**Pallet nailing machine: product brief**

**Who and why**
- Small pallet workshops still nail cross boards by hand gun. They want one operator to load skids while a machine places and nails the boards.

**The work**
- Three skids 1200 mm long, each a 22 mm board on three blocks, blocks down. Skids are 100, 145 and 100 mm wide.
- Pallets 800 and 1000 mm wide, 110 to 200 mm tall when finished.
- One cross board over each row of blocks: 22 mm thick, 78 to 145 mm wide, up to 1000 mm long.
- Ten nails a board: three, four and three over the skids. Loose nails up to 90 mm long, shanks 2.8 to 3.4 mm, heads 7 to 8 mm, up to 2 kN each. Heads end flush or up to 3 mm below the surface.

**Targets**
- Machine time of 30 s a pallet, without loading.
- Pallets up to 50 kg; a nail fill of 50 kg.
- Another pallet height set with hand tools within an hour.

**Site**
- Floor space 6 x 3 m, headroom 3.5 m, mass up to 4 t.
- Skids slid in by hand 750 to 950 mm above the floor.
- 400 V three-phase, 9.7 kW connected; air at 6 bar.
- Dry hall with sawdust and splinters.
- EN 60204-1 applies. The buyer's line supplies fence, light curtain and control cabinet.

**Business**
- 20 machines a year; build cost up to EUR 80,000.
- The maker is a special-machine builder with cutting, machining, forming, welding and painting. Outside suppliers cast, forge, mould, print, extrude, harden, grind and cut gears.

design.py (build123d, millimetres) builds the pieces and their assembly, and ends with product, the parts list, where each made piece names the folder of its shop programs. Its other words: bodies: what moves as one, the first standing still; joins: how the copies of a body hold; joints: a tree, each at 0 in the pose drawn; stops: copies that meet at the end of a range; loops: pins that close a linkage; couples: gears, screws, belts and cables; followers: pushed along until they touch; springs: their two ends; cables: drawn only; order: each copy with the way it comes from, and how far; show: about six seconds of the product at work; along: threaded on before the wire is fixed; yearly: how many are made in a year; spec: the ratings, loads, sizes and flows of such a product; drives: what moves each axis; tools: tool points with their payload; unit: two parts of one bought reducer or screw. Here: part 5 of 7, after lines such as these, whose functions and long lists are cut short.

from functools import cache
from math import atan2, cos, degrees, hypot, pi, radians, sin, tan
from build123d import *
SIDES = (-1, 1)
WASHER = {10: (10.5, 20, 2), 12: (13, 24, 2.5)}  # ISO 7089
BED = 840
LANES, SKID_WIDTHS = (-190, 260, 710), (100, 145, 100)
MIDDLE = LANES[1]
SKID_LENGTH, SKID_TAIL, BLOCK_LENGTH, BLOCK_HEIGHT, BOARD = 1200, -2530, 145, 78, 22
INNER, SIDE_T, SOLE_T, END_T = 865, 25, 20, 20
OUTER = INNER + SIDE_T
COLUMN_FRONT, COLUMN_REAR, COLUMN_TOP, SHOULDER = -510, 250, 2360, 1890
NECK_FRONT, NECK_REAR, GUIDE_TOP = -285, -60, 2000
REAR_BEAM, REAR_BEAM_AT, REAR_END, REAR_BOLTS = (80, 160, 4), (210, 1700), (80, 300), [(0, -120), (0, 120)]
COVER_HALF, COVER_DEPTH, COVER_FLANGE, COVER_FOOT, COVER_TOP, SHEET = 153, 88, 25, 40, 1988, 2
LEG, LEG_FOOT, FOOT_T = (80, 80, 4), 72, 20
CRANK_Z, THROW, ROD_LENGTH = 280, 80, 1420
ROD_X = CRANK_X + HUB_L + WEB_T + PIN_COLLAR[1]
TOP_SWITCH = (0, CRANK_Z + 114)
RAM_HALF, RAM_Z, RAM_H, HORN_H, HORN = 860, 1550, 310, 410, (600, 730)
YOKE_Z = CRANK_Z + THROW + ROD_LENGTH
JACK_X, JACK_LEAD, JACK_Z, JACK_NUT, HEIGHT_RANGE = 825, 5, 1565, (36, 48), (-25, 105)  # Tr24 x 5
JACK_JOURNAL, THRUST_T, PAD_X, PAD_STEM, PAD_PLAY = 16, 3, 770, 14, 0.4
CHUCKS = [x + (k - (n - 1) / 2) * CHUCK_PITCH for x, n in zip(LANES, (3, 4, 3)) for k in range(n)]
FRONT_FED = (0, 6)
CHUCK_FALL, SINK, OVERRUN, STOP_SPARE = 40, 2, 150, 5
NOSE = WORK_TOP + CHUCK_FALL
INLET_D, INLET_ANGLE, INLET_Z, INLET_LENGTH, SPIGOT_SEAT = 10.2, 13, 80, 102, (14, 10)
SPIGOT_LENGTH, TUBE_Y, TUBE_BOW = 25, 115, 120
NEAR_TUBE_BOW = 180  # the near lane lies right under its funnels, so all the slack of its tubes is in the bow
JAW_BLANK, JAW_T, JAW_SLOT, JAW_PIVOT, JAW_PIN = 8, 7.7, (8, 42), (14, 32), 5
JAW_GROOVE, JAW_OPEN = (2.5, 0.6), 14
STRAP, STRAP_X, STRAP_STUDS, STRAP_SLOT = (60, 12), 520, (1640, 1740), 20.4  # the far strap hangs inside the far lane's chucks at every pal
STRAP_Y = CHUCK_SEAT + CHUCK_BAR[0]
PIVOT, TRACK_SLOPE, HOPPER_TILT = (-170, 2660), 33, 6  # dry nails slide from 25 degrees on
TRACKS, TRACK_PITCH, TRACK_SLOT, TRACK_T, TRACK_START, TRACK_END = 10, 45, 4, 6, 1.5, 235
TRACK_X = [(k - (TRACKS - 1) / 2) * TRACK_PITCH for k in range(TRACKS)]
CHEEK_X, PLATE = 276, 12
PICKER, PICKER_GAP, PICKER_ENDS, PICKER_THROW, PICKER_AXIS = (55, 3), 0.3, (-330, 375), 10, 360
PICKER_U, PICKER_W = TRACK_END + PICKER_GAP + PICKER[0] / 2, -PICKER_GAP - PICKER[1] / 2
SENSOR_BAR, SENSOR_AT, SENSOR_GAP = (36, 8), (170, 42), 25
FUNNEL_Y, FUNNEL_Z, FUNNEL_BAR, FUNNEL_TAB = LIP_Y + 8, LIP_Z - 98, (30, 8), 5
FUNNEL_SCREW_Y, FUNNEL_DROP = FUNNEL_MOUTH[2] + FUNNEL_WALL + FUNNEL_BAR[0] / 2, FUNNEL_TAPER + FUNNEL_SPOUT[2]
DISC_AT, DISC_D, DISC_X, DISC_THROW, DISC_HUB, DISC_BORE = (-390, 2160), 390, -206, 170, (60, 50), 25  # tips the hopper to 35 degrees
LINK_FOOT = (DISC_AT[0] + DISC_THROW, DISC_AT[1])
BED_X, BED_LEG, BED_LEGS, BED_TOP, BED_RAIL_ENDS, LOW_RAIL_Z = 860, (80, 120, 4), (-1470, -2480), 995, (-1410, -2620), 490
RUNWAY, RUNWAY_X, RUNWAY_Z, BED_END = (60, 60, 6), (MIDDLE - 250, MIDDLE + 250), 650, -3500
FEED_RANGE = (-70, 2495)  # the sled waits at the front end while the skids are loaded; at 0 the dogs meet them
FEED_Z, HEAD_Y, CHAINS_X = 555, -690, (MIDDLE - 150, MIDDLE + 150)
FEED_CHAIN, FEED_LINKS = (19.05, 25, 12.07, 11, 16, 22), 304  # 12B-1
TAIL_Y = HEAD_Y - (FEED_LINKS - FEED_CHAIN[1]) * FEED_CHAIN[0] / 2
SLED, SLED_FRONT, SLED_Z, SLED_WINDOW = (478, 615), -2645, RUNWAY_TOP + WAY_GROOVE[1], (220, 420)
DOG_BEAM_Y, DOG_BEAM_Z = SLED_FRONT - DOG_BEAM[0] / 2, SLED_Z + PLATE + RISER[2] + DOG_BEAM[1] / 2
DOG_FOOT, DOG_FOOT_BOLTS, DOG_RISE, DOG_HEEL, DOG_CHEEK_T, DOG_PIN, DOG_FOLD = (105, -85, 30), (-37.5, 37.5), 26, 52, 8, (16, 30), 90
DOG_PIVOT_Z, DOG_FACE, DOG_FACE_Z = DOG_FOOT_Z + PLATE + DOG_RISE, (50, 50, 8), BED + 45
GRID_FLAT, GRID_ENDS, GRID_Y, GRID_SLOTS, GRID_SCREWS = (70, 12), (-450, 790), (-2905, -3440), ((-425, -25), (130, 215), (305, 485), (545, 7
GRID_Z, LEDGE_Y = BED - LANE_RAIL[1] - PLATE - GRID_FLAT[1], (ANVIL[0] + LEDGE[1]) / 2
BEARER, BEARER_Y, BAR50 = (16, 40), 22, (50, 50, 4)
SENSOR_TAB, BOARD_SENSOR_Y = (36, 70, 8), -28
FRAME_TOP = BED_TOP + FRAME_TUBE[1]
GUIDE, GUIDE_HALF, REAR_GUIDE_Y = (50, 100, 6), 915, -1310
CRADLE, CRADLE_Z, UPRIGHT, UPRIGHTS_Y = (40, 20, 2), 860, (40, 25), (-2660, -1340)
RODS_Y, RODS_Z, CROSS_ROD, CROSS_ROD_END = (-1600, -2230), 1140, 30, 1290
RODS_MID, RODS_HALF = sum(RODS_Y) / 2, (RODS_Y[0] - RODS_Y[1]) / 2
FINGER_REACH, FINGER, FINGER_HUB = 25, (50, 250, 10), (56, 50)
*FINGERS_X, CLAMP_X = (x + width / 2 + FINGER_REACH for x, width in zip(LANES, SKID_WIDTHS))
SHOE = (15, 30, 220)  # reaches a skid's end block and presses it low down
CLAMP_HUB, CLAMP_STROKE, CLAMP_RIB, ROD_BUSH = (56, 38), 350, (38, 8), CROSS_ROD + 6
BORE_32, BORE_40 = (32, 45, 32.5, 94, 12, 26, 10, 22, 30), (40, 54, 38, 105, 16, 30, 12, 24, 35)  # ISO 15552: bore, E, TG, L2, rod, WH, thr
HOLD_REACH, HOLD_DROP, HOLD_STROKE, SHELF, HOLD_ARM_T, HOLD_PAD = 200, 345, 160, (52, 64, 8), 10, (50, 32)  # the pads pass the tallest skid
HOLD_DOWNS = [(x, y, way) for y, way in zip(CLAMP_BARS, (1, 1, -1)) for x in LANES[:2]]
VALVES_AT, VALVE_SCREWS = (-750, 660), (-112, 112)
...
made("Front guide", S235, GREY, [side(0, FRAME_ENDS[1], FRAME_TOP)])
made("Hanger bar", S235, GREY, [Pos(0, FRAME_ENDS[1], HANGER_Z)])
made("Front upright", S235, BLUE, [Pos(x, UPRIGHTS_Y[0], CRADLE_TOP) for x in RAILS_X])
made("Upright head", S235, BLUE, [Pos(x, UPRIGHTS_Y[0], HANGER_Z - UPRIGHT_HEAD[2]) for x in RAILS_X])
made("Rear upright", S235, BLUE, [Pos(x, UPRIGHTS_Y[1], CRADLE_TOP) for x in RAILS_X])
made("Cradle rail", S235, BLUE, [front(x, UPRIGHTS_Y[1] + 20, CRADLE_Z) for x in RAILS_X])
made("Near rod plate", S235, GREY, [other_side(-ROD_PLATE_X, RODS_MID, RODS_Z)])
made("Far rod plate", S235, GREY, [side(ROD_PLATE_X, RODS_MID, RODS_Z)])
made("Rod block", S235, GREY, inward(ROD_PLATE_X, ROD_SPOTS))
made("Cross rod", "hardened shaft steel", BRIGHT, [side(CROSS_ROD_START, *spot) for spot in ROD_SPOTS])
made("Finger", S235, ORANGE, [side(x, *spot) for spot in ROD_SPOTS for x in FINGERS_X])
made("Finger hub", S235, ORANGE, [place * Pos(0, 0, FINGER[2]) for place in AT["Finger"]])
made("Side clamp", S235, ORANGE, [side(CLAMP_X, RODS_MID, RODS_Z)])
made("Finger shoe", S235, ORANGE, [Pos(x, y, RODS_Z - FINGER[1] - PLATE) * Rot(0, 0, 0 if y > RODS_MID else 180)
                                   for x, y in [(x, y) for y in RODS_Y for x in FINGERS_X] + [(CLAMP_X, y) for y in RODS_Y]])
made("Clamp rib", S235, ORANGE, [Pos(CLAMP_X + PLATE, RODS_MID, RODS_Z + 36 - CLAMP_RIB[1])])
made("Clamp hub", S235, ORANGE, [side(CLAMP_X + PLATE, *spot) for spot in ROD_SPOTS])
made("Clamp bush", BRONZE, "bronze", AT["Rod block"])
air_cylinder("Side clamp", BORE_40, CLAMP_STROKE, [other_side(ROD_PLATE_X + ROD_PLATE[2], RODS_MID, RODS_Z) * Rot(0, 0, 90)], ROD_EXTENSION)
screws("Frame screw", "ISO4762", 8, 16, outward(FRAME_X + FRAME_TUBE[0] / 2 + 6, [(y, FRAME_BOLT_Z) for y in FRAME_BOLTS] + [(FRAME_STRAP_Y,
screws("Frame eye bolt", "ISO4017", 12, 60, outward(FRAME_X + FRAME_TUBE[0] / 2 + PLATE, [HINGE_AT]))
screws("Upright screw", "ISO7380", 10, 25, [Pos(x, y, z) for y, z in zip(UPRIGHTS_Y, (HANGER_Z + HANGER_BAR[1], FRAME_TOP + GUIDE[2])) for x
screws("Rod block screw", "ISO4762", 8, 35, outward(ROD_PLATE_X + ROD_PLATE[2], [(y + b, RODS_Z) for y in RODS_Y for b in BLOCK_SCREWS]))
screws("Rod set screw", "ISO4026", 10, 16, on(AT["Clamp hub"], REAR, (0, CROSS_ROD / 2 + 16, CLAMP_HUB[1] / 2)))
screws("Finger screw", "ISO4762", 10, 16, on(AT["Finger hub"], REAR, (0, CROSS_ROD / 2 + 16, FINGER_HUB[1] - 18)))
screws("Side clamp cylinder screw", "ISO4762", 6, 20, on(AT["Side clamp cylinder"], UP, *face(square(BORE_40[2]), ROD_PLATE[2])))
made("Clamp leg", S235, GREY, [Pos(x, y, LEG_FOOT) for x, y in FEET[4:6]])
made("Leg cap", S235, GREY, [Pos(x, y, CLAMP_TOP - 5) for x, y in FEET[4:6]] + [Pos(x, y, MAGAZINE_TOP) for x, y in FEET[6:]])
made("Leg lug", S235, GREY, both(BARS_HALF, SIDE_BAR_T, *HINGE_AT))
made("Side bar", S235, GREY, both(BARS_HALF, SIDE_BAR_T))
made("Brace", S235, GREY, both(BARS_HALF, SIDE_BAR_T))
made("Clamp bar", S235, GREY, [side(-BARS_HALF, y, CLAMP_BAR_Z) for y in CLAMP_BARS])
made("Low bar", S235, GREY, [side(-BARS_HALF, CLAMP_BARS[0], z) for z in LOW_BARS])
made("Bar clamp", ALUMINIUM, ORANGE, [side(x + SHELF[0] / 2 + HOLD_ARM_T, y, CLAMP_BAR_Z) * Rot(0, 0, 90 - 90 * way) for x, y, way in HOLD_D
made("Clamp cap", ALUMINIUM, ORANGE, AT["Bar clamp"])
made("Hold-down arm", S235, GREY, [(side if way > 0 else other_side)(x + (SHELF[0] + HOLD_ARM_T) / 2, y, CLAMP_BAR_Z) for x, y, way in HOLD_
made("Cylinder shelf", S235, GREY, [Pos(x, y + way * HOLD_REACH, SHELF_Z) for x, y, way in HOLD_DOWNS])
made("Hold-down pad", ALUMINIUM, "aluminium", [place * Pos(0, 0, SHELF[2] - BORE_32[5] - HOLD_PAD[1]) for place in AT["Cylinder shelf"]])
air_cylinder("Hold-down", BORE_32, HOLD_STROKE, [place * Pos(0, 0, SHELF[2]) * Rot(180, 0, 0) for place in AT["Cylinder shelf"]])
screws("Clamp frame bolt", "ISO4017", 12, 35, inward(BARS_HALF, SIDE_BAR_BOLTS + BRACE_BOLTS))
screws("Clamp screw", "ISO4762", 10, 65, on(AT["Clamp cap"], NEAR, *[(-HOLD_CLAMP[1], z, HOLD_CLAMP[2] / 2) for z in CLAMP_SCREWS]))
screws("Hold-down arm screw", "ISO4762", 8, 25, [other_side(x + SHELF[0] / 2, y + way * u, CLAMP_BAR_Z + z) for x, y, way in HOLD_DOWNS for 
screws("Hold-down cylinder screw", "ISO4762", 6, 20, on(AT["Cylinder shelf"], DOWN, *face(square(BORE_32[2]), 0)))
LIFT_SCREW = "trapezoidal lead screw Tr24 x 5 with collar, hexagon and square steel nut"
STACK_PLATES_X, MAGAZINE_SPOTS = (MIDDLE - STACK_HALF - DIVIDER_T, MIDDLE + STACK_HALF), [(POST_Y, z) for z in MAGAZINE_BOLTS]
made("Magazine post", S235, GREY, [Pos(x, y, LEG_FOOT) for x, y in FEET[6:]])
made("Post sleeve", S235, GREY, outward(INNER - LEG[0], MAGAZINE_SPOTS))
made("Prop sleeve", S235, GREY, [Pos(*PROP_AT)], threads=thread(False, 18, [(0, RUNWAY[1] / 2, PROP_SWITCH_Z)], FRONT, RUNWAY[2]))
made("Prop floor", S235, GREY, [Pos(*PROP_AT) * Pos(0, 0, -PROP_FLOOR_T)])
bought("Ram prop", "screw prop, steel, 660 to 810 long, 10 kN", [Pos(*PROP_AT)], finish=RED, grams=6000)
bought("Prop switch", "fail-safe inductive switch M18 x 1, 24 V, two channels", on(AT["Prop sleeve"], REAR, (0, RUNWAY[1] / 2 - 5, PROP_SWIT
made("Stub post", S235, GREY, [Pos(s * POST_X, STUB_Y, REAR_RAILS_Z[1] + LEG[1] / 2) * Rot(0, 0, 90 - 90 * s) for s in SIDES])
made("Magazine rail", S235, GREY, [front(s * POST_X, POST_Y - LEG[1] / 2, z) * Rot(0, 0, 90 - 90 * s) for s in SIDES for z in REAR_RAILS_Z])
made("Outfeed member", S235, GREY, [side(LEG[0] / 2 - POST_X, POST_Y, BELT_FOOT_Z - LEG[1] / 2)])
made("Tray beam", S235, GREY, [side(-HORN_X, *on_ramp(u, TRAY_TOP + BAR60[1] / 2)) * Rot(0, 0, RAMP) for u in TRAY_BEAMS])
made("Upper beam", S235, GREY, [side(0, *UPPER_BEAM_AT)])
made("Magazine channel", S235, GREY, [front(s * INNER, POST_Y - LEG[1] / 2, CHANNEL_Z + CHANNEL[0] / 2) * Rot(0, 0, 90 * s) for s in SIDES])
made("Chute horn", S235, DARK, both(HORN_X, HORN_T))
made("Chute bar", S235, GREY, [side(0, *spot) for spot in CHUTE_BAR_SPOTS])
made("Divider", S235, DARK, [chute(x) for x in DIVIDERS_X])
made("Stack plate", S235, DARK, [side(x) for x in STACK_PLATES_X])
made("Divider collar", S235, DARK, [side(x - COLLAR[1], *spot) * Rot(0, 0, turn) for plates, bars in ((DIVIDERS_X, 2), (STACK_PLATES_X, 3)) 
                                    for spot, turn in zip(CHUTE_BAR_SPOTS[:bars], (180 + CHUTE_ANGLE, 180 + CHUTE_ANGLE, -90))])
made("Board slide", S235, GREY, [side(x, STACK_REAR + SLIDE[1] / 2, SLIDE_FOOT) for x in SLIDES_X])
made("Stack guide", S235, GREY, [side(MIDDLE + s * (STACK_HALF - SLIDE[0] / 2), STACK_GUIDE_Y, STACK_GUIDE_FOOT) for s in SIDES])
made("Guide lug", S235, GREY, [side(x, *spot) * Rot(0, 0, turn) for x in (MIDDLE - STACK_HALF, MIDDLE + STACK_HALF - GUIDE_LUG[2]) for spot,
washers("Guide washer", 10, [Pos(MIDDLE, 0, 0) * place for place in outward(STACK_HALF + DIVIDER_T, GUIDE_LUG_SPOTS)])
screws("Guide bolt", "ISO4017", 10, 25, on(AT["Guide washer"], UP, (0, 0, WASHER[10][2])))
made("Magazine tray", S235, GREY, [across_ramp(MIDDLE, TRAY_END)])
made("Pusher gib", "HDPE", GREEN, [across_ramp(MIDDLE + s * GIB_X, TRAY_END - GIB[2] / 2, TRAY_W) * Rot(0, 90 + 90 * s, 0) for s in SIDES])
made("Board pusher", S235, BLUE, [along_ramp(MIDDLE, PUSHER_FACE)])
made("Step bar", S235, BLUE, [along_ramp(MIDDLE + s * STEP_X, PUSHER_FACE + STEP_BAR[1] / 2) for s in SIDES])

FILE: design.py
made("Pusher lug", S235, BLUE, [across_ramp(MIDDLE, PUSHER_NOSE - BORE_40[5], PUSHER_AXIS)])
made("Pusher bracket", S235, GREY, [across_ramp(MIDDLE, PUSHER_NOSE, PUSHER_AXIS)])
made("Lift post", S235, GREY, [Pos(*LIFT_AT, LIFT_POST_FOOT)])
bought("Lift nut", LIFT_SCREW, [Pos(*LIFT_AT, LIFT_POST_TOP)], finish=GREY, material=S235)
bought("Lift screw", LIFT_SCREW, [Pos(*LIFT_AT, CHANNEL_Z + THRUST_T)], finish=BLACKENED, material=C45)
bought("Lift washer", "thrust washer 25 x 42 x 3, bronze", [Pos(*LIFT_AT, CHANNEL_Z)], (25, 42, THRUST_T), finish="bronze", material=BRONZE)
bought("Lift collar", "set collar DIN 705 B 24 x 40 x 16", [Pos(*LIFT_AT, LIFT_PIN_Z)], finish=BLACKENED, material=FREE)
bought("Lift pin", f"ISO2338 {LIFT_PIN[0]}x{LIFT_PIN[1]}", on(AT["Lift collar"], FAR, (-LIFT_PIN[1] / 2, 0, 0)), LIFT_PIN)
bought("Magazine shim", "shim washers 13 x 37, packed to suit the carriage", outward(HORN_X + HORN_T, MAGAZINE_SPOTS), HORN_SHIM, finish=BRIGHT, material=DC01)
washers("Magazine washer", 12, inward(HORN_X, MAGAZINE_SPOTS) + outward(INNER, MAGAZINE_SPOTS))
screws("Magazine bolt", "ISO4017", 12, 110, inward(HORN_X - WASHER[12][2], MAGAZINE_SPOTS))
bought("Magazine nut", "ISO4032 M12", outward(INNER + WASHER[12][2], MAGAZINE_SPOTS), (12, 10.8))
made("Side panel", S235, DARK, both(INNER, 3, STUB_Y, CHANNEL_Z))
made("Front panel", DC01, GREY, [side(FRONT_PANEL[0], STUB_FRONT - SHEET / 2, UPPER_BEAM_AT[1])])
air_cylinder("Pusher", BORE_40, PUSHER_STROKE, AT["Pusher bracket"])
bought("Piston rod nut", "ISO4035 M12x1.25", [other_side(CLAMP_X, RODS_MID, RODS_Z), AT["Pusher lug"][0] * Pos(0, 0, PLATE)], (12,))
screws("Magazine rail screw", "ISO4762", 12, 25, inward(INNER - LEG[2], [(y, z) for y in REAR_RAIL_BOLTS for z in REAR_RAILS_Z]))
screws("Chute bar bolt", "ISO4017", 12, 30, outward(HORN_X + HORN_T, CHUTE_BAR_SPOTS))
screws("Collar set screw", "ISO4026", 8, 10, on(AT["Divider collar"], REAR, (0, CROSS_ROD / 2 + 10, COLLAR[1] / 2)))
screws("Gib screw", "ISO10642", 6, 35, on(AT["Pusher gib"], REAR, *[(0, GIB[1], u - GIB[2] / 2) for u in GIB_SCREWS]))
screws("Pusher cylinder screw", "ISO4762", 6, 20, on(AT["Pusher bracket"], UP, *face(square(BORE_40[2]), 10)))
screws("Panel screw", "ISO7380", 4, 8, outward(INNER + 3, SIDE_PANEL_SCREWS) + [front(x, STUB_FRONT - SHEET, UPPER_BEAM_AT[1]) for x in FRONT_PANEL_SCREWS])

# Outfeed belt
DRUM_MOTOR, IDLER = "drum motor 80 x 1024, crowned, 400 V 0.18 kW, 0.5 m/s, with thermal protector", "conveyor roller 80 x 1024 with sealed bearings"
made("Belt side", S235, GREY, [side(MIDDLE + s * (BELT_HALF + BELT_SIDE_T / 2), BELT_Y, BELT_Z) for s in SIDES])
made("Belt pan", DC01, GREY, [side(MIDDLE, BELT_Y + (k - (PANS - 1) / 2) * (PAN[0] + 1), BED - BELT[1]) for k in range(PANS)])
for roller, article, y, grams in (("Idler", IDLER, DRUMS_Y[0], 5200), ("Drum", DRUM_MOTOR, DRUMS_Y[1], 9200)):
    bought(f"{roller} shaft", article, [side(MIDDLE, y, BELT_Z)], finish=BRIGHT, grams=1800)
    bought(f"{roller} shell", article, AT[f"{roller} shaft"], finish=ZINC, grams=grams)
bought("Outfeed belt", "elastic conveyor belt, endless, smooth, 1010 wide, 2540 fitted", [side(MIDDLE, BELT_Y, BELT_Z)], finish="black rubber", grams=7500)
screws("Drum set screw", "ISO4026", 5, 20, [place for s in SIDES for place in on(AT["Belt side"], (s, 0, 0), (s * (BELT_REACH + DRUM_SHAFT[1] / 2 + 20), 0, 0))])

# Supply and controls
TERMINALS, CONSOLE = "terminal box 400 V 63 A, IP65, with isolator, a 40 A power socket and multipole sockets to the cabinet", "operator panel 24 V 20 W with touch screen"
made("Panel arm flange", S235, GREY, [side(OUTER, *REAR_BEAM_AT)])
made("Panel arm", S235, GREY, [side(OUTER + 10, *REAR_BEAM_AT)])
bought("Operator panel", CONSOLE, [Pos(OUTER + 10 + sum(PANEL_SCREWS) / 2, REAR_BEAM_AT[0], REAR_BEAM_AT[1] - BAR50[1] / 2)], finish=GREY, grams=11000,
       threads=thread(False, 8, [(x - sum(PANEL_SCREWS) / 2, 0, 0) for x in PANEL_SCREWS], DOWN, 20) + thread(False, 22, [STOP_BUTTON], NEAR, 24, 1))
bought("Stop box", "emergency stop enclosure, yellow, IP65", [Pos(INFEED_STOP_X, GRID_Y[1], GRID_Z + GRID_FLAT[1])] + [place * Rot(0, 0, 90) for place in (
    *[front(s * BED_X, BED_LEGS[1] - BED_LEG[1] / 2, LEG_STOP_Z) for s in SIDES], back(-POST_X, POST_Y + LEG[1] / 2, REAR_STOP_Z))],
       finish="#e8c21c plastic", grams=180, threads=thread(False, 22, [(0, 0, STOP_BOX[2])], DOWN, 24, 1))
screws("Stop box screw", "ISO4762", 5, 10, on(AT["Stop box"], UP, *[(s * STOP_BOX_EARS, 0, 4) for s in SIDES]))
bought("Stop button", "emergency stop button, two channels, M22 x 1", on(AT["Operator panel"], FAR, STOP_BUTTON) + on(AT["Stop box"], UP, (0, 0, STOP_BOX[2])), finish="red plastic", grams=80,
       threads=thread(True, 22, [(0, 0, 0)], DOWN, 20, 1))
made("Sensor boss", S235, DARK, [other_side(STACK_PLATES_X[0], *on_chute(*LEVEL_SENSOR))], threads=thread(False, 18, [(0, 0, 0)], UP, SENSOR_BOSS[1]))
bought("Work sensor", LIGHT_SENSOR, [Pos(x, UPRIGHTS_Y[1], FRAME_TOP - 10) for x in LANES] + on(AT["Sensor tab"], UP, (0, 0, -4))
       + [other_side(MIDDLE - STACK_HALF - SENSOR_SETBACK, *on_chute(*LEVEL_SENSOR))], **SWITCH)  # a skid in each lane, the board at both stops, boards in the magazine
bought("Switch nut", "lock nut M18 x 1", [along_track(x, SENSOR_AT[0], SENSOR_AT[1] + SENSOR_BAR[1]) for x in TRACK_X] + on(AT["Switch bracket"], UP, (0, 0, 8)) + [side(-INNER, *TOP_SWITCH)]
       + [Pos(x, UPRIGHTS_Y[1], FRAME_TOP + GUIDE[2]) for x in LANES] + on(AT["Sensor tab"], UP, (0, 0, SENSOR_TAB[2])) + on(AT["Sensor boss"], UP, (0, 0, SENSOR_BOSS[1])) + on(AT["Prop sleeve"], REAR, (0, RUNWAY[1] / 2, PROP_SWITCH_Z)),
       finish="chrome", grams=8, threads=thread(False, 18, [(0, 0, 0)], UP, 4))
bought("Terminal box", TERMINALS, [side(-OUTER, *BOX_AT)], finish=MOTOR_GREY, grams=3200, threads=thread(False, 8, [(y - BOX_AT[0], z - BOX_AT[1], 0) for y, z in BOX_SCREWS], DOWN, 16))
bought("Isolator", TERMINALS, on(AT["Terminal box"], DOWN, (20, 70, -BOX[2])), finish="#e4561c plastic", grams=150)
bought("Air service unit", "filter, regulator, oiler and 24 V dump valve, G1/2, 10 bar", [front(AIR_UNIT_AT[0], COLUMN_FRONT, AIR_UNIT_AT[1])], finish=MOTOR_GREY, grams=1900)
bought("Valve bank", "valve terminal, eight 5/2 valves, 24 V 1.5 W each", [other_side(-INNER, *VALVES_AT)], finish="#d8d0bc plastic", grams=2400)
bought("Earth lug", "ring terminal 10 mm2, M8", [side(-INNER, *EARTH_AT)], finish="copper", material="copper")  # the paint under it is scraped off
bought("Earth washer", "toothed lock washer DIN 6798 A 8.4 x 15", on(AT["Earth lug"], UP, (0, 0, 2)), (8.4, 15, 0.8), finish=ZINC, material="spring steel")
screws("Earth screw", "ISO4017", 8, 16, on(AT["Earth washer"], UP, (0, 0, 0.8)))
screws("Panel arm bolt", "ISO4017", 16, 55, on(AT["Panel arm flange"], UP, *face(REAR_BOLTS, 10)))
screws("Operator panel screw", "ISO4762", 8, 20, on(AT["Panel arm"], REAR, *[(0, BAR50[2] - BAR50[1] / 2, x) for x in PANEL_SCREWS]))
screws("Terminal box screw", "ISO4762", 8, 35, [side(-INNER, *spot) for spot in BOX_SCREWS])
screws("Air fitting screw", "ISO4762", 6, 16, on(AT["Air service unit"], UP, *[(x, 45, 4) for x in AIR_UNIT_SCREWS]) + on(AT["Valve bank"], UP, *[(y, 0, 4) for y in VALVE_SCREWS]))


# Bodies, joins and joints

def every(*pieces):
    return [f"{piece}-{k + 1}" for piece in pieces for k in range(len(AT[piece]))]


def some(piece, *numbers):
    return [f"{piece}-{k}" for k in numbers]


def share(k, units, *pieces):
    """The copies that belong to unit k (from 0) of several like units."""
    return [name for piece in pieces for name in every(piece)[k * len(AT[piece]) // units:(k + 1) * len(AT[piece]) // units]]


def listed(copies):
    return every(copies) if isinstance(copies, str) else copies


def paired(how, *pairs):
    """Joins the copies of each pair of pieces in their order, the more numerous spread evenly over the fewer."""
    return [[a[k * len(a) // n], b[k * len(b) // n], how] for a, b in (map(listed, pair) for pair in pairs) for n in [max(len(a), len(b))] for k in range(n)]


def crossed(how, *pairs):
    return [[a, b, how] for first, second in pairs for a in listed(first) for b in listed(second)]


def joint(name, kind, host, moves, at, axis, span=None, **words):
    return {"name": name, "type": kind, "on": host, "moves": moves, "at": list(at), "axis": list(axis), **({"range": list(span)} if span else {}), **words}


ENDS = ("near", "far")
TRACK_UP, TRACK_DOWNHILL = tuple(AT["Sensor bar"][0].z_axis.direction), tuple(AT["Sensor bar"][0].y_axis.direction)
FEED_RATE = radians(pitch_radius(FEED_CHAIN))
BED_CLEAR = {"head shaft": FEED_RANGE[1] / FEED_RATE}
RAMP_UPHILL, RAMP_DOWNHILL = (tuple(s * AT["Board pusher"][0].y_axis.direction) for s in (1, -1))
JAWS = [(x, s) for x in CHUCKS for s in SIDES]
FINGER_GAP = FINGERS_X[1] - FINGERS_X[0] - FINGER[2] - FINGER_HUB[1]
FINGER_RANGES = [(LEG[0] / 2 - BED_X - FINGERS_X[0] + SHOE[0], FINGER_GAP), (-FINGER_GAP, CLAMP_X - FINGERS_X[1] - FINGER[2] - FINGER_HUB[1])] * 2
LANE_FEET, INFEED_FEET, BELT_FEET = every("Rail foot")[:18], every("Rail foot")[18:30], every("Rail foot")[30:]
LEVEL_SWITCH = ["Work sensor-6", "Switch nut-18"]

BODIES = {
    "frame": ["Side plate-1"],
    "crank": every("Crankshaft", "Crank", "Crank pin", "Cross pin", "Ram gear shaft", "Shrink disc", "Main bearing insert", "Main bearing set screw")
    + [name for piece in ("Rod bearing inner ring", "Retainer", "Retainer bolt") for name in some(piece, 1, 3)],

    **{f"{end} rod": share(k, 2, "Connecting rod", "Rod head", "Rod bearing outer ring") for k, end in enumerate(ENDS)},
    "yoke": every("Yoke", "Trunnion", "Yoke pad", "Height nut", "Height nut screw", "Nut keeper", "Keeper screw")
    + [name for piece in ("Rod bearing inner ring", "Retainer", "Retainer bolt") for name in some(piece, 2, 4)],
    # Each driver gives way up to 7 mm against its disc springs above 2.4 kN, and the height chain runs round; both count as ram
    "ram": every("Height chain", "Ram web", "Ram sole", "Ram cap", "Ram cap screw", "Ram lid", "Ram lid screw", "Guide shim", "Guide strip", "Guide strip screw", "Thrust washer", "Bar packer", "Driver bar", "Driver bar screw", "Driver",
                 "Driver piston", "Cartridge", "Cartridge head", "Driver bolt", "Disc springs", "Stack pin", "Spring peg", "Spring peg screw", "Beam spring", "Buffer seat", "Beam buffer", "Strap bush", "Strap washer", "Strap bush bolt"),
    **{f"{end} height screw": share(k, 2, "Height screw", "Height sprocket", "Height sprocket screw", "Shim ring", "Height lock nut") for k, end in enumerate(ENDS)},
    # For another nail pattern each chuck and its driver are slackened and slid along their bars
    "chuck beam": every("Chuck bar", "Bar spacer", "Spring lug", "Spring post", "Spring post screw", "Strap", "Strap bolt", "Chuck", "Chuck washer", "Chuck lock washer", "Chuck screw", "Jaw pin",
                        "Jaw spring", "Tube spigot", "Beam slide", "Beam shim", "Beam strip", "Beam strip screw", "Stop lug"),
    **{f"jaw {k + 1}": [name] for k, name in enumerate(every("Jaw"))},
    "hopper crank": every("Crank disc", "Disc hub", "Disc stud", "Disc stud bolt", "Disc washer", "Disc bolt", "Hopper gear shaft") + ["Shoulder screw-3"],
    "hopper link": every("Hopper link") + some("Pivot bush", 3, 4),
    "hopper": every("Hopper tray", "Hopper comb", "Pivot nut", "Hopper hood", "Hood lid", "Hood lid screw", "Hopper side", "Hopper arm") + some("Shoulder screw", 1, 2, 4),
    "eccentric": every("Eccentric", "Eccentric pin", "Eccentric set screw", "Picker gear shaft"),
    "picker": every("Picker"),
    "head shaft": every("Head shaft", "Feed gear shaft", "Feed gear set screw", "Head bearing insert") + share(0, 2, "Feed sprocket", "Sprocket set screw", "Insert set screw") + some("Feed key", 1, 2) + every("Gear key"),
    "tail shaft": every("Tail shaft", "Take-up insert") + share(1, 2, "Feed sprocket", "Sprocket set screw", "Insert set screw") + some("Feed key", 3, 4),
    "sled": every("Sled", "Chain lug", "Attachment link", "Link screw", "Link nut", "Sled riser", "Dog beam", "Dog foot", "Dog foot bolt", "Dog cheek", "Dog pin", "Spring horn", "Dog spring")
    + every("Hook pin")[::2],
    **{f"dog {k + 1}": share(k, 3, "Dog post", "Dog", "Dog face", "Dog screw") + [f"Hook pin-{2 * k + 2}"] for k in range(3)},
    # The skids only lie on the lanes: the dogs push them without drawing them back, and the belt takes them on
    "skids": every("Outer skid", "Middle skid"),
    "drum": every("Drum shell"),
    "idler": every("Idler shell"),
    "lift screw": every("Lift screw", "Lift collar", "Lift pin"),
    "magazine": every("Chute horn", "Tray beam", "Magazine tray", "Pusher gib", "Gib screw", "Pusher bracket", "Pusher cylinder", "Pusher cylinder screw", "Lift post", "Lift nut", "Chute bar",
                      "Chute bar bolt", "Board slide", "Divider", "Stack plate", "Sensor boss", "Divider collar", "Collar set screw", "Stack guide", "Guide lug", "Guide washer", "Guide bolt") + LEVEL_SWITCH,
    "pusher": every("Board pusher", "Step bar", "Pusher lug", "Pusher piston rod") + ["Piston rod nut-2"],
    "side clamp": every("Side clamp", "Clamp rib", "Clamp hub", "Cross rod", "Rod set screw", "Side clamp piston rod") + some("Finger shoe", 5, 6) + ["Piston rod nut-1"],
    **{f"hold-down {k + 1}": share(k, 6, "Hold-down piston rod", "Hold-down pad") for k in range(6)},
    **{f"finger {k + 1}": share(k, 4, "Finger", "Finger hub", "Finger screw") + [f"Finger shoe-{k + 1}"] for k in range(4)},
}

# All welds are MAG: bevelled butts, welded through and ground flush, on the connecting rods and the trunnions; fillets elsewhere. The ram's webs are welded over gauge blocks.
# The hanger bar is stitched, 40 in every 200, lest it bow, and the welder drills a 3 mm vent in each tube that he closes
JOINS = paired(
    "weld", ("Sole plate", "Side plate"), ("Column rib", ["Side plate-1"]), ("Anvil end", "Anvil"), (some("Anvil ledge", 1, 2) + some("Buffer post", 3, 4), "Anvil"), ("Base tie end", "Base tie"), ("Torque lug", "Base tie"),
    ("Rear beam end", "Rear beam"), ("Gusset", "Rear beam"), ("Gusset", "Rear beam end"), ("Panel arm", "Panel arm flange"),
    ("Rod head", "Connecting rod"), ("Ram web", "Ram sole"), ("Buffer seat", ["Ram web-2"]), ("Bar packer", "Ram sole"), ("Trunnion", "Yoke"), ("Spring lug", ["Chuck bar-2"]), ("Stop lug", ["Chuck bar-1"]),
    ("Beam pad", "Top beam"), ("Beam ear", "Beam pad"), ("Feeder cheek", "Top beam"), ("Picker bracket", ["Feeder cheek-2"]), ("Lamp arm", "Top beam"), ("Hopper bracket", "Top beam"),
    ("Hopper comb", "Hopper tray"), ("Hopper side", "Hopper tray"), ("Hopper side", "Hopper hood"), ("Hopper arm", "Hopper side"), ("Disc hub", "Crank disc"),
    ("Long foot plate", "Bed leg"), ("Foot plate", every("Inner leg", "Clamp leg", "Magazine post")), ("Bed leg", "Bed rail"), ("Bed leg", "Low rail"),
    (some("Bed leg", 1, 3, 2, 4), some("Cross member", 1, 2)), ("Inner leg", some("Cross member", 1, 3)), ("Runway flange", "Runway"), ("Bearing hanger", "Runway"),
    ("Outrigger", ["Runway-1"]), ("Motor hanger", "Outrigger"), (some("Take-up rail", 1, 3), "Runway"), ("Take-up rail", "Take-up end"), ("Take-up end", "Runway"),
    (some("Bearer post", 1, 3, 2, 4), "Runway"), ("Bearer post", "Bearer"), ("Switch bracket", ["Runway-1"]),
    ("Runway pad", "Cross member"), (some("Runway pad", 1, 3, 5, 2, 4, 6), "Runway"), (some("Buffer post", 1, 2), ["Bearer-1"]),
    ("Chain lug", "Sled"), ("Sled riser", "Sled"), ("Dog beam", "Sled riser"), ("Dog cheek", "Dog foot"), ("Spring horn", "Dog foot"), ("Dog face", "Dog"),
    (LANE_FEET, "Lane rail"), ("Lane fence", "Lane rail"), (INFEED_FEET, "Infeed rail"), ("Board stop post", ["Anvil ledge-1"]), ("Sensor tab", "Board stop"), (BELT_FEET, "Belt side"),
    ("Frame lug", "Frame tube"), ("Frame strap", "Frame tube"), ("Guide end", "Rear guide"), ("Upright head", "Front upright"),
    ("Frame eye", "Frame tube"), ("Frame boss", "Frame eye"), ("Rear guide", "Frame tube"), ("Front guide", "Frame tube"), ("Hanger bar", "Front guide"),
    (every("Near rod plate", "Far rod plate"), "Frame tube"), ("Front upright", "Cradle rail"), ("Rear upright", "Cradle rail"), ("Finger hub", "Finger"), ("Clamp hub", "Side clamp"),
    ("Clamp rib", "Side clamp"), (some("Finger shoe", 1, 2, 3, 4), "Finger"), (some("Finger shoe", 5, 6), "Side clamp"),
    ("Leg cap", every("Clamp leg", "Magazine post")), ("Leg lug", "Clamp leg"), ("Side bar", "Clamp leg"), ("Brace", "Clamp leg"), ("Cylinder shelf", "Hold-down arm"),
    ("Post sleeve", "Magazine post"), ("Prop sleeve", ["Magazine post-1"]), ("Prop floor", "Prop sleeve"), ("Magazine rail", "Magazine post"), ("Stub post", some("Magazine rail", 2, 4)), ("Outfeed member", "Magazine post"), ("Upper beam", "Stub post"), ("Magazine channel", "Stub post"),
    ("Magazine channel", "Magazine post"), (["Anvil ledge-3"], "Outfeed member"), ("Magazine tray", "Tray beam"), ("Lift post", ["Tray beam-1"]), ("Lift nut", "Lift post"),
    ("Pusher bracket", ["Tray beam-2"]), (every("Pusher lug", "Step bar"), "Board pusher"), (every("Divider collar")[:10], "Divider"), (every("Divider collar")[10:], "Stack plate"),
    ("Guide lug", "Stack guide"), ("Sensor boss", ["Stack plate-1"]),
) + crossed(
    "weld", (every("Bar spacer", "Beam slide"), "Chuck bar"), (every("Track comb", "Picker bed", "Gate bar", "Sensor bar", "Funnel bar"), "Feeder cheek"),
    (every("Clamp bar", "Low bar"), "Side bar"), ("Tray beam", "Chute horn"), ("Board slide", "Chute bar"), ("Belt pan", "Belt side"),
) + paired(
    "press", ("Anvil dowel", "Side plate"), ("Cross pin", "Crank"), ("Lift pin", every("Lift collar", "Lift screw")),  # their holes are reamed through both pieces once these are aligned
    ("Ram gear shaft", "Crankshaft"), ("Shrink disc", "Ram gear shaft"),  # both slide on, and grip only when the disc's screws are tightened
    ("Crank pin", "Crank"), ("Rod bearing outer ring", "Rod head"), (some("Rod bearing inner ring", 1, 3, 2, 4), every("Crank pin", "Trunnion")),
    ("Yoke pad", "Yoke"), ("Driver", "Driver piston"), ("Jaw pin", "Chuck"), (some("Pivot bush", 1, 2), "Feeder cheek"), (some("Pivot bush", 3, 4), "Hopper link"),
    ("Eccentric pin", "Eccentric"), ("Clamp bush", "Rod block"), ("Dog pin", "Dog cheek"), (every("Hook pin")[::2], "Spring horn"), (every("Hook pin")[1::2], "Dog post"),
) + paired("rests", ("Stack pin", "Driver piston"), ("Ram prop", "Prop floor")) + paired("glue", ("Tube spigot", "Chuck"))  # retaining compound
# Screws without a lock nut on ram, chuck beam, cranks, sled and hopper go in with threadlocker, which is not listed as a join

JOINTS = [
    joint("head shaft", "hinge", "frame", "head shaft", (MIDDLE, HEAD_Y, FEED_Z), NEAR, [end / FEED_RATE for end in FEED_RANGE]),
    joint("tail shaft", "hinge", "frame", "tail shaft", (MIDDLE, TAIL_Y, FEED_Z), NEAR),
    joint("feed", "slide", "frame", "sled", (MIDDLE, DOG_BEAM_Y, SLED_Z), REAR, FEED_RANGE),
    joint("skids", "slide", "sled", "skids", (MIDDLE, SKID_TAIL, BED), REAR, (0, SKID_LENGTH), lifts_off=True),
    *[joint(f"dog {k + 1}", "hinge", "sled", f"dog {k + 1}", (x, DOG_BEAM_Y, DOG_PIVOT_Z), NEAR, (0, DOG_FOLD), after={"skids": -FEED_RANGE[0]}) for k, x in enumerate(LANES)],
    *[joint(name, "hinge", "frame", name, (MIDDLE, y, BELT_Z), NEAR) for name, y in zip(("idler", "drum"), DRUMS_Y)],
    joint("crank", "hinge", "frame", "crank", (0, 0, CRANK_Z), FAR),
    *[joint(f"{end} big end", "hinge", "crank", f"{end} rod", (s * ROD_X, *ROD_EYES[0]), FAR) for s, end in zip(SIDES, ENDS)],
    joint("ram", "slide", "frame", "ram", (0, 0, YOKE_Z), UP, (HEIGHT_RANGE[0] - 2 * THROW, HEIGHT_RANGE[1])),  # stroke and height setting together
    joint("height", "slide", "ram", "yoke", (0, 0, YOKE_Z), DOWN, HEIGHT_RANGE),
    # Set with a spanner on either square, after both lock nuts are slackened; the nuts are taken to turn with their screws
    joint("height screw", "hinge", "ram", "far height screw", (JACK_X, 0, JACK_Z), UP, [360 * z / JACK_LEAD for z in HEIGHT_RANGE], holds_by=["Height lock nut-2", "Ram cap-2"]),
    joint("near height screw", "hinge", "ram", "near height screw", (-JACK_X, 0, JACK_Z), UP),
    joint("chuck beam", "slide", "ram", "chuck beam", (0, STRAP_Y, STRAP_STUDS[0]), UP, (0, OVERRUN)),
    *[joint(f"jaw {k + 1}", "hinge", "chuck beam", f"jaw {k + 1}", (x, s * JAW_PIVOT[0], NOSE + JAW_PIVOT[1]), (s, 0, 0), (0, JAW_OPEN)) for k, (x, s) in enumerate(JAWS)],
    joint("hopper crank", "hinge", "frame", "hopper crank", (DISC_X, *DISC_AT), NEAR),
    joint("hopper link", "hinge", "hopper crank", "hopper link", (-CHEEK_X, *LINK_FOOT), FAR),
    joint("hopper", "hinge", "frame", "hopper", (0, *PIVOT), NEAR),
    joint("eccentric", "hinge", "frame", "eccentric", (PICKER_AXIS, *on_track(PICKER_U, PICKER_W)), TRACK_UP),
    joint("picker", "slide", "frame", "picker", (0, *on_track(PICKER_U, PICKER_W)), FAR, (0, 2 * PICKER_THROW)),
    # Set with a spanner on the lift screw, after the four magazine bolts are slackened
    joint("magazine", "slide", "frame", "magazine", (*LIFT_AT, LIFT_POST_TOP), UP, HEIGHT_RANGE),
    joint("lift screw", "hinge", "frame", "lift screw", (*LIFT_AT, CHANNEL_Z), DOWN, [360 * z / JACK_LEAD for z in HEIGHT_RANGE], holds_by=["Magazine washer-1", "Chute horn-1"]),

    joint("board pusher", "slide", "magazine", "pusher", AT["Pusher bracket"][0].position, RAMP_DOWNHILL, (0, PUSHER_STROKE)),
    joint("side clamp", "slide", "frame", "side clamp", (CLAMP_X, RODS_MID, RODS_Z), NEAR, (0, CLAMP_STROKE), after=BED_CLEAR),
    *[joint(f"hold-down {k + 1}", "slide", "frame", f"hold-down {k + 1}", place.position, DOWN, (0, HOLD_STROKE)) for k, place in enumerate(AT["Cylinder shelf"])],
    *[joint(f"finger {k + 1}", "slide", "side clamp", f"finger {k + 1}", place.position, FAR, FINGER_RANGES[k], holds_by=[f"Finger screw-{k + 1}", f"Cross rod-{k // 2 + 1}"], after=BED_CLEAR)
      for k, place in enumerate(AT["Finger"])],
    # Stop screws, take-ups, nail gate, lanes, dogs, board stops, stack plates and guides, bar clamps, dividers and feet are set with a tool, and the isolator turns; none is listed
]
AIR_AXES = [("board pusher", "Pusher", 1, BORE_40, PUSHER_STROKE, 400), ("side clamp", "Side clamp", 1, BORE_40, CLAMP_STROKE, 250)] + [
    (f"hold-down {k}", "Hold-down", k, BORE_32, HOLD_STROKE, 250) for k in range(1, 7)]


# Order of assembly

def first(copies):
    return {"put": listed(copies)}


def put(copies, way, travel=100):
    return {"put": listed(copies), "from": list(way), "travel": travel}


def brought(copies, *path):
    return {"put": listed(copies), "path": [list(move) for move in path]}


def axial(*pieces, travel=70, sense=1):
    """Steps for screws, pins and the like, which go in along their own axes."""
    steps = []
    for copies in pieces:
        ways = {}
        for name in listed(copies):
            piece, _, number = name.rpartition("-")
            ways.setdefault(tuple(round(sense * v, 5) + 0 for v in AT[piece][int(number) - 1].z_axis.direction), []).append(name)
        steps += [put(names, way, travel) for way, names in ways.items()]
    return steps


def sideways(*pieces, travel=100):
    """Steps for pieces that come from both sides."""
    return [put(half, (s, 0, 0), travel) for copies in map(listed, pieces) for s, half in zip(SIDES, (copies[:len(copies) // 2], copies[len(copies) // 2:]))]


def group(name, steps, *path):
    """A sub-assembly, built aside and brought in along the path (given from its place outward)."""
    return [{"group": name, "steps": steps}, brought([f"@{name}"], *path)]


def column(k):
    way = (-SIDES[k], 0, 0)
    return [first(share(k, 2, "Sole plate")), put(share(k, 2, "Side plate"), UP), *([put("Column rib", NEAR)] if k == 0 else []), put(share(k, 2, "Ram guide"), way),
            *axial(share(k, 2, "Ram guide bolt", "Grease nipple"))]


def driver_unit(k):
    piston, driver, cartridge, springs, pin, head, bolt = (share(k, 10, piece) for piece in ("Driver piston", "Driver", "Cartridge", "Disc springs", "Stack pin", "Cartridge head", "Driver bolt"))
    return group(f"driver {k + 1}", [first(piston), put(driver, DOWN), put(cartridge, DOWN, 450), put(springs, UP, 120), put(pin, UP, 120), put(head, UP), put(bolt, UP)], (0, 0, -60))


def chuck_unit(k):
    steps = [first(share(k, 10, "Chuck")), put(share(k, 10, "Jaw spring"), DOWN), *[put([jaw], DOWN) for jaw in share(k, 10, "Jaw")], *axial(share(k, 10, "Jaw pin"), share(k, 10, "Tube spigot"))]
    return group(f"chuck {k + 1}", steps, (0, -100, 0))


def hold_down_unit(k):
    clamp, cap, arm, shelf, pad = (share(k, 6, piece) for piece in ("Bar clamp", "Clamp cap", "Hold-down arm", "Cylinder shelf", "Hold-down pad"))
    way = HOLD_DOWNS[k][2]
    steps = [first(arm), put(shelf, NEAR), put(share(k, 6, "Hold-down cylinder", "Hold-down piston rod"), UP), *axial(share(k, 6, "Hold-down cylinder screw")), put(pad, DOWN)]
    return [put(clamp, (0, way, 0), 60), put(cap, (0, -way, 0), 60), *axial(share(k, 6, "Clamp screw")), *group(f"hold-down unit {k + 1}", steps, (-60, 0, 0), (0, 60 * way, 0), (0, 0, 600)),
            brought(share(k, 6, "Hold-down arm screw"), (-70, 0, 0), (0, 60 * way, 0), (0, 0, 200))]


def dog_unit(k):
    steps = [first(share(k, 3, "Dog foot")), put(share(k, 3, "Dog cheek", "Spring horn"), UP), put(share(k, 3, "Dog post"), UP), *axial(share(k, 3, "Dog pin", "Hook pin")), put(share(k, 3, "Dog spring"), FAR),
             *group(f"dog plate {k + 1}", [first(share(k, 3, "Dog")), put(share(k, 3, "Dog face"), REAR)], (-100, 0, 0)), *axial(share(k, 3, "Dog screw"))]
    return group(f"dog unit {k + 1}", steps, (0, 0, 300))


def bolted(feet, *path):
    """Steps for the washers and bolts under these rail feet."""
    return [brought([foot.replace("Rail foot", piece) for foot in feet], *path or [(0, 0, -40)]) for piece in ("Rail washer", "Rail bolt")]


def feed_shaft_unit(k, shaft, bearing):
    return [first(shaft), put(some("Feed key", 2 * k + 1, 2 * k + 2), DOWN), *sideways(share(k, 2, "Feed sprocket"), travel=800), *axial(share(k, 2, "Sprocket set screw")),
            *[put(share(j, 2, f"{bearing} housing", f"{bearing} insert"), (s, 0, 0), 700) for j, s in enumerate(SIDES)], *axial(share(k, 2, "Insert set screw"))]


CRANKSHAFT_STEPS = [
    first("Crankshaft"), put(every("Ram gearmotor", "Ram gear shaft"), NEAR, 580), put("Shrink disc", NEAR, 260), put("Torque arm", FRONT), *axial("Torque arm bolt"),
    *[put(share(k, 2, "Main bearing housing", "Main bearing insert"), (s, 0, 0), 160) for k, s in enumerate(SIDES)], *axial("Main bearing set screw")]
YOKE_STEPS = [
    first("Yoke"), *axial("Trunnion", "Yoke pad"), put("Height nut", DOWN), put("Nut keeper", DOWN), *axial("Height nut screw", "Keeper screw"), put("Height screw", DOWN, 300), put("Shim ring", UP), put("Height sprocket", DOWN),
    *axial("Height sprocket screw"), {"put": every("Height chain"), "in_place": "wound"}]
CHUCK_BEAM_STEPS = [
    first(["Chuck bar-1"]), put("Bar spacer", UP), put(["Chuck bar-2"], UP), *sideways("Beam slide"), put("Stop lug", REAR), put("Spring lug", UP),
    *axial("Beam shim", "Beam strip", "Beam strip screw"), put("Spring post", UP), *axial("Spring post screw"), put("Beam spring", UP, 250),
    *[step for k in range(10) for step in chuck_unit(k)], *axial("Chuck washer", "Chuck lock washer", "Chuck screw")]
RAM_STEPS = [
    first("Ram sole"), put(["Ram web-1"], FRONT), put(["Ram web-2"], REAR), put("Buffer seat", REAR), put("Bar packer", DOWN), put("Thrust washer", UP, 400), *group("yoke unit", YOKE_STEPS, (0, 0, 420)),
    *axial("Ram cap", "Ram cap screw", "Height lock nut", "Ram lid", "Ram lid screw", "Guide shim", "Guide strip", "Guide strip screw"), put("Spring peg", DOWN), *axial("Spring peg screw"),
    *[step for k in range(10) for step in driver_unit(k)], put(["Driver bar-1"], REAR), put(["Driver bar-2"], FRONT), *axial("Driver bar screw"),
    *group("chuck beam unit", CHUCK_BEAM_STEPS, (0, 0, -200)), *axial("Beam buffer", "Strap bush"), put("Strap", REAR), *axial("Strap bolt", "Strap washer", "Strap bush bolt")]
PORTAL_STEPS = [
    *column(0),
    *group("anvil", [first("Anvil"), *sideways("Anvil end"), put(["Anvil ledge-1"], FRONT), put(["Anvil ledge-2"], REAR), put("Board stop post", UP),
                     *axial(some("Buffer post", 3, 4), "Wear plate", "Wear plate screw", some("Buffer", 3, 4))], (200, 0, 0)),
    *group("base tie", [first("Base tie"), *sideways("Base tie end"), put("Torque lug", UP)], (200, 0, 0)),
    *group("rear beam", [first("Rear beam"), *sideways("Rear beam end"), put("Gusset", UP)], (200, 0, 0)), put("Tie bar", FAR),
    *axial(share(0, 2, "Anvil bolt", "Base tie bolt", "Tie bolt") + every("Rear beam bolt")),
    *group("crankshaft unit", CRANKSHAFT_STEPS, (100, 0, 0), (0, 900, 0)), brought(share(0, 2, "Main bearing bolt"), (85, 0, 0), (0, -700, 0)),
    *group("ram unit", RAM_STEPS, (1900, 0, 0)), *group("far column", column(1), (200, 0, 0)),
    *axial(share(1, 2, "Anvil bolt", "Base tie bolt", "Tie bolt"), "Torque lug bolt"), brought(share(1, 2, "Main bearing bolt"), (-85, 0, 0), (0, -700, 0)), *axial("Anvil dowel", sense=-1),
    *[step for k, end in enumerate(ENDS) for step in group(f"{end} stop", [first(share(k, 2, "Stop block")), *axial(share(k, 2, "Stop screw nut")), put(share(k, 2, "Stop screw"), UP, 250)], (0, 400, 0))],
    *axial("Stop block bolt"), *group("panel arm", [first("Panel arm flange"), put("Panel arm", FAR)], (100, 0, 0)), *axial("Panel arm bolt"),
    *[step for k, s in enumerate(SIDES) for step in (
        *group(f"{ENDS[k]} crank", [first(share(k, 2, "Crank")), *axial(share(k, 2, "Crank pin"))], (100 * s, 0, 0)), put(share(k, 2, "Cross pin"), REAR, 400),
        *group(f"{ENDS[k]} connecting rod", [first(share(k, 2, "Connecting rod")), put(share(k, 2, "Rod head"), FRONT),
                                             *[put([f"Rod bearing {ring} ring-{2 * k + j}" for ring in ("outer", "inner")], (s, 0, 0)) for j in (1, 2)]], (100 * s, 0, 0)),
        *axial(share(k, 2, "Retainer"), share(k, 2, "Retainer bolt")),
        *group(f"{ENDS[k]} cover", [first(share(k, 2, "Side cover")), put(share(k, 2, "Cover lid"), UP), *axial(share(k, 2, "Cover lid screw"))], (120 * s, 0, 0)))],
    *axial("Cover screw", "Grease block", "Grease block screw", ["Position switch-2"], ["Switch nut-12"]), put(every("Terminal box", "Isolator"), NEAR), *axial("Terminal box screw", "Earth lug", "Earth washer", "Earth screw")]
BED_STEPS = [
    first("Cross member"), put("Runway pad", UP), put("Runway", UP), *sideways("Bed leg", "Low rail"), put("Bed rail", UP), put("Inner leg", DOWN), put(every("Long foot plate") + some("Foot plate", 1, 2, 3, 4), DOWN),
    put("Runway flange", REAR), put("Bearing hanger", DOWN), put(every("Outrigger", "Switch bracket"), NEAR), put("Motor hanger", NEAR), put("Take-up end", FRONT), put("Take-up rail", REAR),
    *axial("Bearer post"), put("Bearer", UP), *axial(some("Buffer post", 1, 2)), put(every("Foot nut")[:8], DOWN), put(every("Levelling foot")[:8], DOWN),
    brought("Chain guide", (0, 0, 40), (0, 600, 0), (0, 0, 400)), *axial("Chain guide screw"),
    *group("head shaft unit", feed_shaft_unit(0, "Head shaft", "Head bearing"), (0, 0, -200)), *axial("Head bearing bolt"), put("Gear key", DOWN),
    put(every("Feed gearmotor", "Feed gear shaft"), NEAR, 180), *axial("Feed motor bolt", "Feed gear set screw"),
    *group("tail shaft unit", feed_shaft_unit(1, "Tail shaft", "Take-up"), (0, 142, 0), (0, 0, -200)), *sideways("Tension nut"), *axial("Tension bolt", travel=160), {"put": every("Feed chain"), "in_place": "wound"},
    *axial(["Buffer-1", "Buffer-2", "Position switch-1"], ["Switch nut-11"]),
    *group("sled unit", [first("Sled"), put("Chain lug", DOWN), put("Sled riser", UP), put("Dog beam", UP)], (0, 620, 0), (0, 0, 500)),
    put(some("Sled way", 1, 2), FRONT, 3400), put(some("Sled way", 3, 4), FRONT, 1800), *axial("Way screw"), *axial("Attachment link", "Link screw", "Link nut", travel=45),
    *[step for k in range(3) for step in dog_unit(k)], *axial("Dog foot bolt")]
LANE_STEPS = [
    first("Grid flat"),
    *[step for k in range(6) for step in group(f"lane rail {k + 1}", [first(share(k, 6, "Lane rail")), put(LANE_FEET[3 * k:3 * k + 3], DOWN), put(share(k, 6, "Lane fence"), UP)], (0, 0, 150))],
    *[step for k in range(6) for step in group(f"infeed rail {k + 1}", [first(share(k, 6, "Infeed rail")), put(INFEED_FEET[2 * k:2 * k + 2], DOWN)], (0, 0, 150))],
    *bolted(LANE_FEET[1::3] + LANE_FEET[2::3] + INFEED_FEET)]
CLAMP_FRAME_STEPS = [
    first(every("Clamp bar", "Low bar")), *sideways("Side bar"), put("Clamp leg", DOWN), put(some("Leg cap", 1, 2), UP), put(some("Foot plate", 5, 6), DOWN), *sideways("Leg lug", "Brace"),
    put(some("Foot nut", 9, 10), DOWN), put(some("Levelling foot", 9, 10), DOWN), *[step for k in range(6) for step in hold_down_unit(k)]]
GUIDE_FRAME_STEPS = [
    first("Frame tube"), put(every("Rear guide", "Front guide", "Near rod plate", "Far rod plate"), UP), put("Hanger bar", FRONT), *sideways("Frame lug", "Frame strap", "Frame eye", "Guide end"),
    *axial("Frame boss", sense=-1),
    *[step for k in range(7) for step in group(f"cradle {k + 1}", [first(share(k, 7, "Cradle rail")), put(share(k, 7, "Front upright", "Rear upright"), UP), put(share(k, 7, "Upright head"), UP)],
                                               (0, 0, -100))],
    *axial("Upright screw", "Rod block", "Clamp bush", "Rod block screw", some("Work sensor", 1, 2, 3), some("Switch nut", 13, 14, 15)),
    put(every("Side clamp cylinder", "Side clamp piston rod"), FAR, 150), *axial("Side clamp cylinder screw"),
    *group("side clamp unit", [first("Side clamp"), *axial("Clamp hub"), put("Clamp rib", FAR), put(some("Finger shoe", 5, 6), DOWN)], (-60, 0, 0), (0, 0, 400)), *axial(["Piston rod nut-1"]),
    *[step for k in range(4) for step in group(f"finger unit {k + 1}", [first(share(k, 4, "Finger")), *axial(share(k, 4, "Finger hub")), put([f"Finger shoe-{k + 1}"], DOWN)], (0, 0, 400))],
    put("Cross rod", FAR, 1850), *axial("Rod set screw", "Finger screw")]
CARRIAGE_STEPS = [
    first("Tray beam"), *sideways("Chute horn"), put("Magazine tray", DOWN), put("Pusher bracket", RAMP_DOWNHILL), put("Lift post", UP), put("Lift nut", UP),
    put("Pusher gib", RAMP_UPHILL, 750), *axial("Gib screw"), put(every("Pusher cylinder", "Pusher piston rod"), RAMP_UPHILL, 300), *axial("Pusher cylinder screw"),
    *group("pusher unit", [first("Board pusher"), put(every("Pusher lug", "Step bar"), UP)], [750 * v for v in RAMP_DOWNHILL]), *axial(["Piston rod nut-2"])]
CHUTE_STEPS = [
    first("Chute bar"), put("Board slide", FRONT),
    *[step for k, s in enumerate(SIDES) for step in group(f"{ENDS[k]} stack plate", [
        first(share(k, 2, "Stack plate")), put(every("Divider collar")[10 + 3 * k:13 + 3 * k], NEAR), *([put("Sensor boss", NEAR)] if k == 0 else [])], (600 * s, 0, 0))],
    *[step for k in reversed(range(5)) for step in group(f"divider {k + 1}", [first(share(k, 5, "Divider")), put(every("Divider collar")[2 * k:2 * k + 2], NEAR)], (-500, 0, 0))],
    *[step for k in range(2) for step in group(f"{ENDS[k]} stack guide", [first(share(k, 2, "Stack guide")), put(share(k, 2, "Guide lug"), FRONT)], (0, -300, 0))],
    *axial("Collar set screw", "Guide washer", "Guide bolt", LEVEL_SWITCH[:1], LEVEL_SWITCH[1:])]
MAGAZINE_STEPS = [
    first("Outfeed member"), put(["Anvil ledge-3"], FRONT), *sideways("Magazine post", "Post sleeve"), put(some("Foot plate", 7, 8), DOWN), put(some("Leg cap", 3, 4), UP), put("Magazine rail", FRONT),
    put("Stub post", UP), put("Upper beam", UP), put("Magazine channel", UP), put(some("Foot nut", 11, 12), DOWN), put(some("Levelling foot", 11, 12), DOWN),
    put("Prop sleeve", REAR), put("Prop floor", DOWN),
    *group("carriage", CARRIAGE_STEPS, (0, 1000, 0)), put("Magazine shim", REAR), *axial("Magazine washer"), *axial("Magazine bolt", travel=120), *axial("Magazine nut", "Lift washer"), put("Lift collar", REAR), put("Lift screw", UP, 560),
    *axial("Lift pin"), *group("chute", CHUTE_STEPS, (0, -250, 250), (0, 0, 1400)), *axial("Chute bar bolt")]
BELT_STEPS = [
    first("Belt pan"), *sideways("Belt side"), put(BELT_FEET, DOWN), *[put(every(f"{roller} shaft", f"{roller} shell"), UP) for roller in ("Idler", "Drum")], *axial("Drum set screw"),
    {"put": every("Outfeed belt"), "in_place": "wound"}]
PICKER_DRIVE_STEPS = [
    first(every("Picker gearmotor", "Picker gear shaft")), *group("eccentric unit", [first("Eccentric"), *axial("Eccentric pin")], [-50 * v for v in TRACK_UP]), *axial("Eccentric set screw")]
FEEDER_STEPS = [
    first("Top beam"), put(every("Beam pad", "Lamp arm", "Hopper bracket"), DOWN), put("Beam ear", DOWN), put("Feeder cheek", UP), put("Funnel bar", DOWN),
    put(every("Track comb", "Picker bed"), TRACK_UP, 250), put(every("Gate bar", "Sensor bar", "Picker bracket"), TRACK_UP, 250),
    put("Track strip", [-v for v in TRACK_DOWNHILL], 320), *axial("Track screw", "Track sensor", every("Switch nut")[:TRACKS]),
    put("Funnel", DOWN, 200), *axial("Funnel screw"), *sideways("Picker guide"), *axial("Picker guide screw"),
    put("Picker", NEAR, 720), *group("picker drive", PICKER_DRIVE_STEPS, [100 * v for v in TRACK_UP]), *axial("Picker motor screw"), put("Nail gate", UP, 200), *axial("Gate screw"), put("Picker cover", REAR), *axial("Picker cover screw"),
    put("Lamp", REAR), *axial("Lamp screw", ["Junction box-1", "Blow valve-1"], some("Box ear screw", 1, 2, 5, 6)), *axial(some("Pivot bush", 1, 2), travel=16, sense=-1),
    put(every("Hopper gearmotor", "Hopper gear shaft"), NEAR), *axial("Hopper motor bolt"),
    *group("disc", [first("Crank disc"), put("Disc hub", FAR), put("Disc stud", NEAR), *axial("Disc stud bolt")], (-100, 0, 0)), *axial("Disc washer", "Disc bolt"),
    *group("hopper unit", [first(["Hopper side-1"]), put(every("Hopper tray", "Hopper hood"), FAR), put(["Hopper side-2"], FAR), *sideways("Hopper arm"), put("Hopper comb", DOWN),
                           *axial("Hood lid", "Hood lid screw")], (0, -300, 0)),
    *group("link", [first("Hopper link"), put(some("Pivot bush", 3, 4), FAR)], (-100, 0, 0)),
    brought(some("Pivot nut", 1, 2), (0, 30, 30), (0, 0, 300)), *axial("Shoulder screw", ["Pivot nut-3"])]
ORDER = [
    *PORTAL_STEPS, *group("bed", BED_STEPS, (0, -700, 0)), *axial("Runway bolt"),
    *[step for k in range(2) for step in group(f"{ENDS[k]} board stop", [first(share(k, 2, "Board stop")), put(share(k, 2, "Sensor tab"), UP), *axial([f"Work sensor-{k + 4}"], [f"Switch nut-{k + 16}"])],
                                               (0, -250, 0), (0, 0, 200))],
    *axial("Board stop washer", "Board stop bolt"),
    *group("clamp frame", CLAMP_FRAME_STEPS, (0, -400, 0), (0, 0, 2500)),
    *[brought(share(k, 2, "Clamp frame bolt"), (-70 * s, 0, 0), (0, 40, 0), (0, 0, 2100)) for k, s in enumerate(SIDES)],
    *axial(["Junction box-2"], some("Box ear screw", 3, 4)), *group("lanes", LANE_STEPS, (0, 0, 25), (0, -3600, 0)), *axial("Grid screw"), *bolted(LANE_FEET[::3]),
    *group("guide frame", GUIDE_FRAME_STEPS, (0, 0, 40), (0, -330, 0), (0, 0, 500)), *axial("Frame eye bolt", "Frame screw"),
    *group("magazine", MAGAZINE_STEPS, (0, 400, 0)),
    *[brought(share(k, 2, "Magazine rail screw")[row::2], (-120 * s, 0, 0), *way_out) for k, s in enumerate(SIDES)
      for row, way_out in enumerate(([(0, 0, -200), (0, 1500, 0)], [(0, -65, 0), (0, 0, 1900)]))],
    *group("outfeed", BELT_STEPS, (0, 0, 20), (0, 1400, 0)), *bolted(BELT_FEET, (0, 0, -120), (0, 1600, 0)),
    *sideways("Side panel"), put("Front panel", UP, 800), *axial(every("Panel screw")[:8]), brought(every("Panel screw")[8:], (0, -40, 0), (0, 0, 1200)),
    *group("feeder", FEEDER_STEPS, (0, 0, 800)), *axial("Top beam bolt", every("Air service unit", "Valve bank"), "Air fitting screw"),
    put("Operator panel", DOWN), *axial("Operator panel screw", "Stop box", "Stop box screw", "Stop button"),
    *axial("Prop switch", ["Switch nut-19"]), brought("Ram prop", (0, 0, 130), (0, 300, 0)),
    put(every("Outer skid", "Middle skid"), REAR, 3900)]  # the work, which in use is slid in by hand from the infeed end, over the folding dogs


# Cables, hoses and nail tubes

def laid(diameter, *corners, finish="black rubber", riding=0):
    """A cable through its corners, which are rounded to 3.5 diameters; so many of its last corners ride with the magazine. Ties and glands are not drawn"""
    points = [Vector(corner) for corner in corners]
    bodies = ["frame"] * (len(points) - riding) + ["magazine"] * riding
    ways = [(b - a).normalized() for a, b in zip(points, points[1:])]
    through = [(bodies[0], points[0], ways[0])]
    for body, corner, before, after in zip(bodies[1:], points[1:], ways, ways[1:]):
        reach = 3.5 * diameter * tan(radians(before.get_angle(after)) / 2)
        through += [(body, corner - before * reach, before), (body, corner + after * reach, after)]
    return {"d": diameter, "finish": finish, "through": [[body, list(at), list(way)] for body, at, way in through + [(bodies[-1], points[-1], ways[-1])]]}


def hose(*corners, diameter=6, riding=0):
    return laid(diameter, *corners, finish="#2f7fd0 plastic", riding=riding)


def nail_tube(k):
    """A tube 18 x 14, pushed over funnel and spigot; it is drawn to their ends only, and without its tie to the beam"""
    funnel, x, s = TRACK_X[k] + PICKER_THROW, CHUCKS[k], -1 if k in FRONT_FED else 1
    y, z = on_inlet(INLET_LENGTH + SPIGOT_LENGTH)
    bow = NEAR_TUBE_BOW if x < 0 else -TUBE_BOW if x < LANES[2] - BLOCK_LENGTH else 0
    return {"d": 18, "finish": "clear", "through": [
        ["frame", [funnel, FUNNEL_Y, FUNNEL_Z - FUNNEL_DROP], DOWN],
        *([["frame", [(funnel + x) / 2 - bow / 3, -TUBE_Y, GUIDE_TOP], DOWN]] if s < 0 else []),
        ["chuck beam", [x - bow, s * TUBE_Y, RAM_Z], DOWN],
        ["chuck beam", [x, s * y, NOSE + z], [0, -s * sin(radians(INLET_ANGLE)), -cos(radians(INLET_ANGLE))]]]}
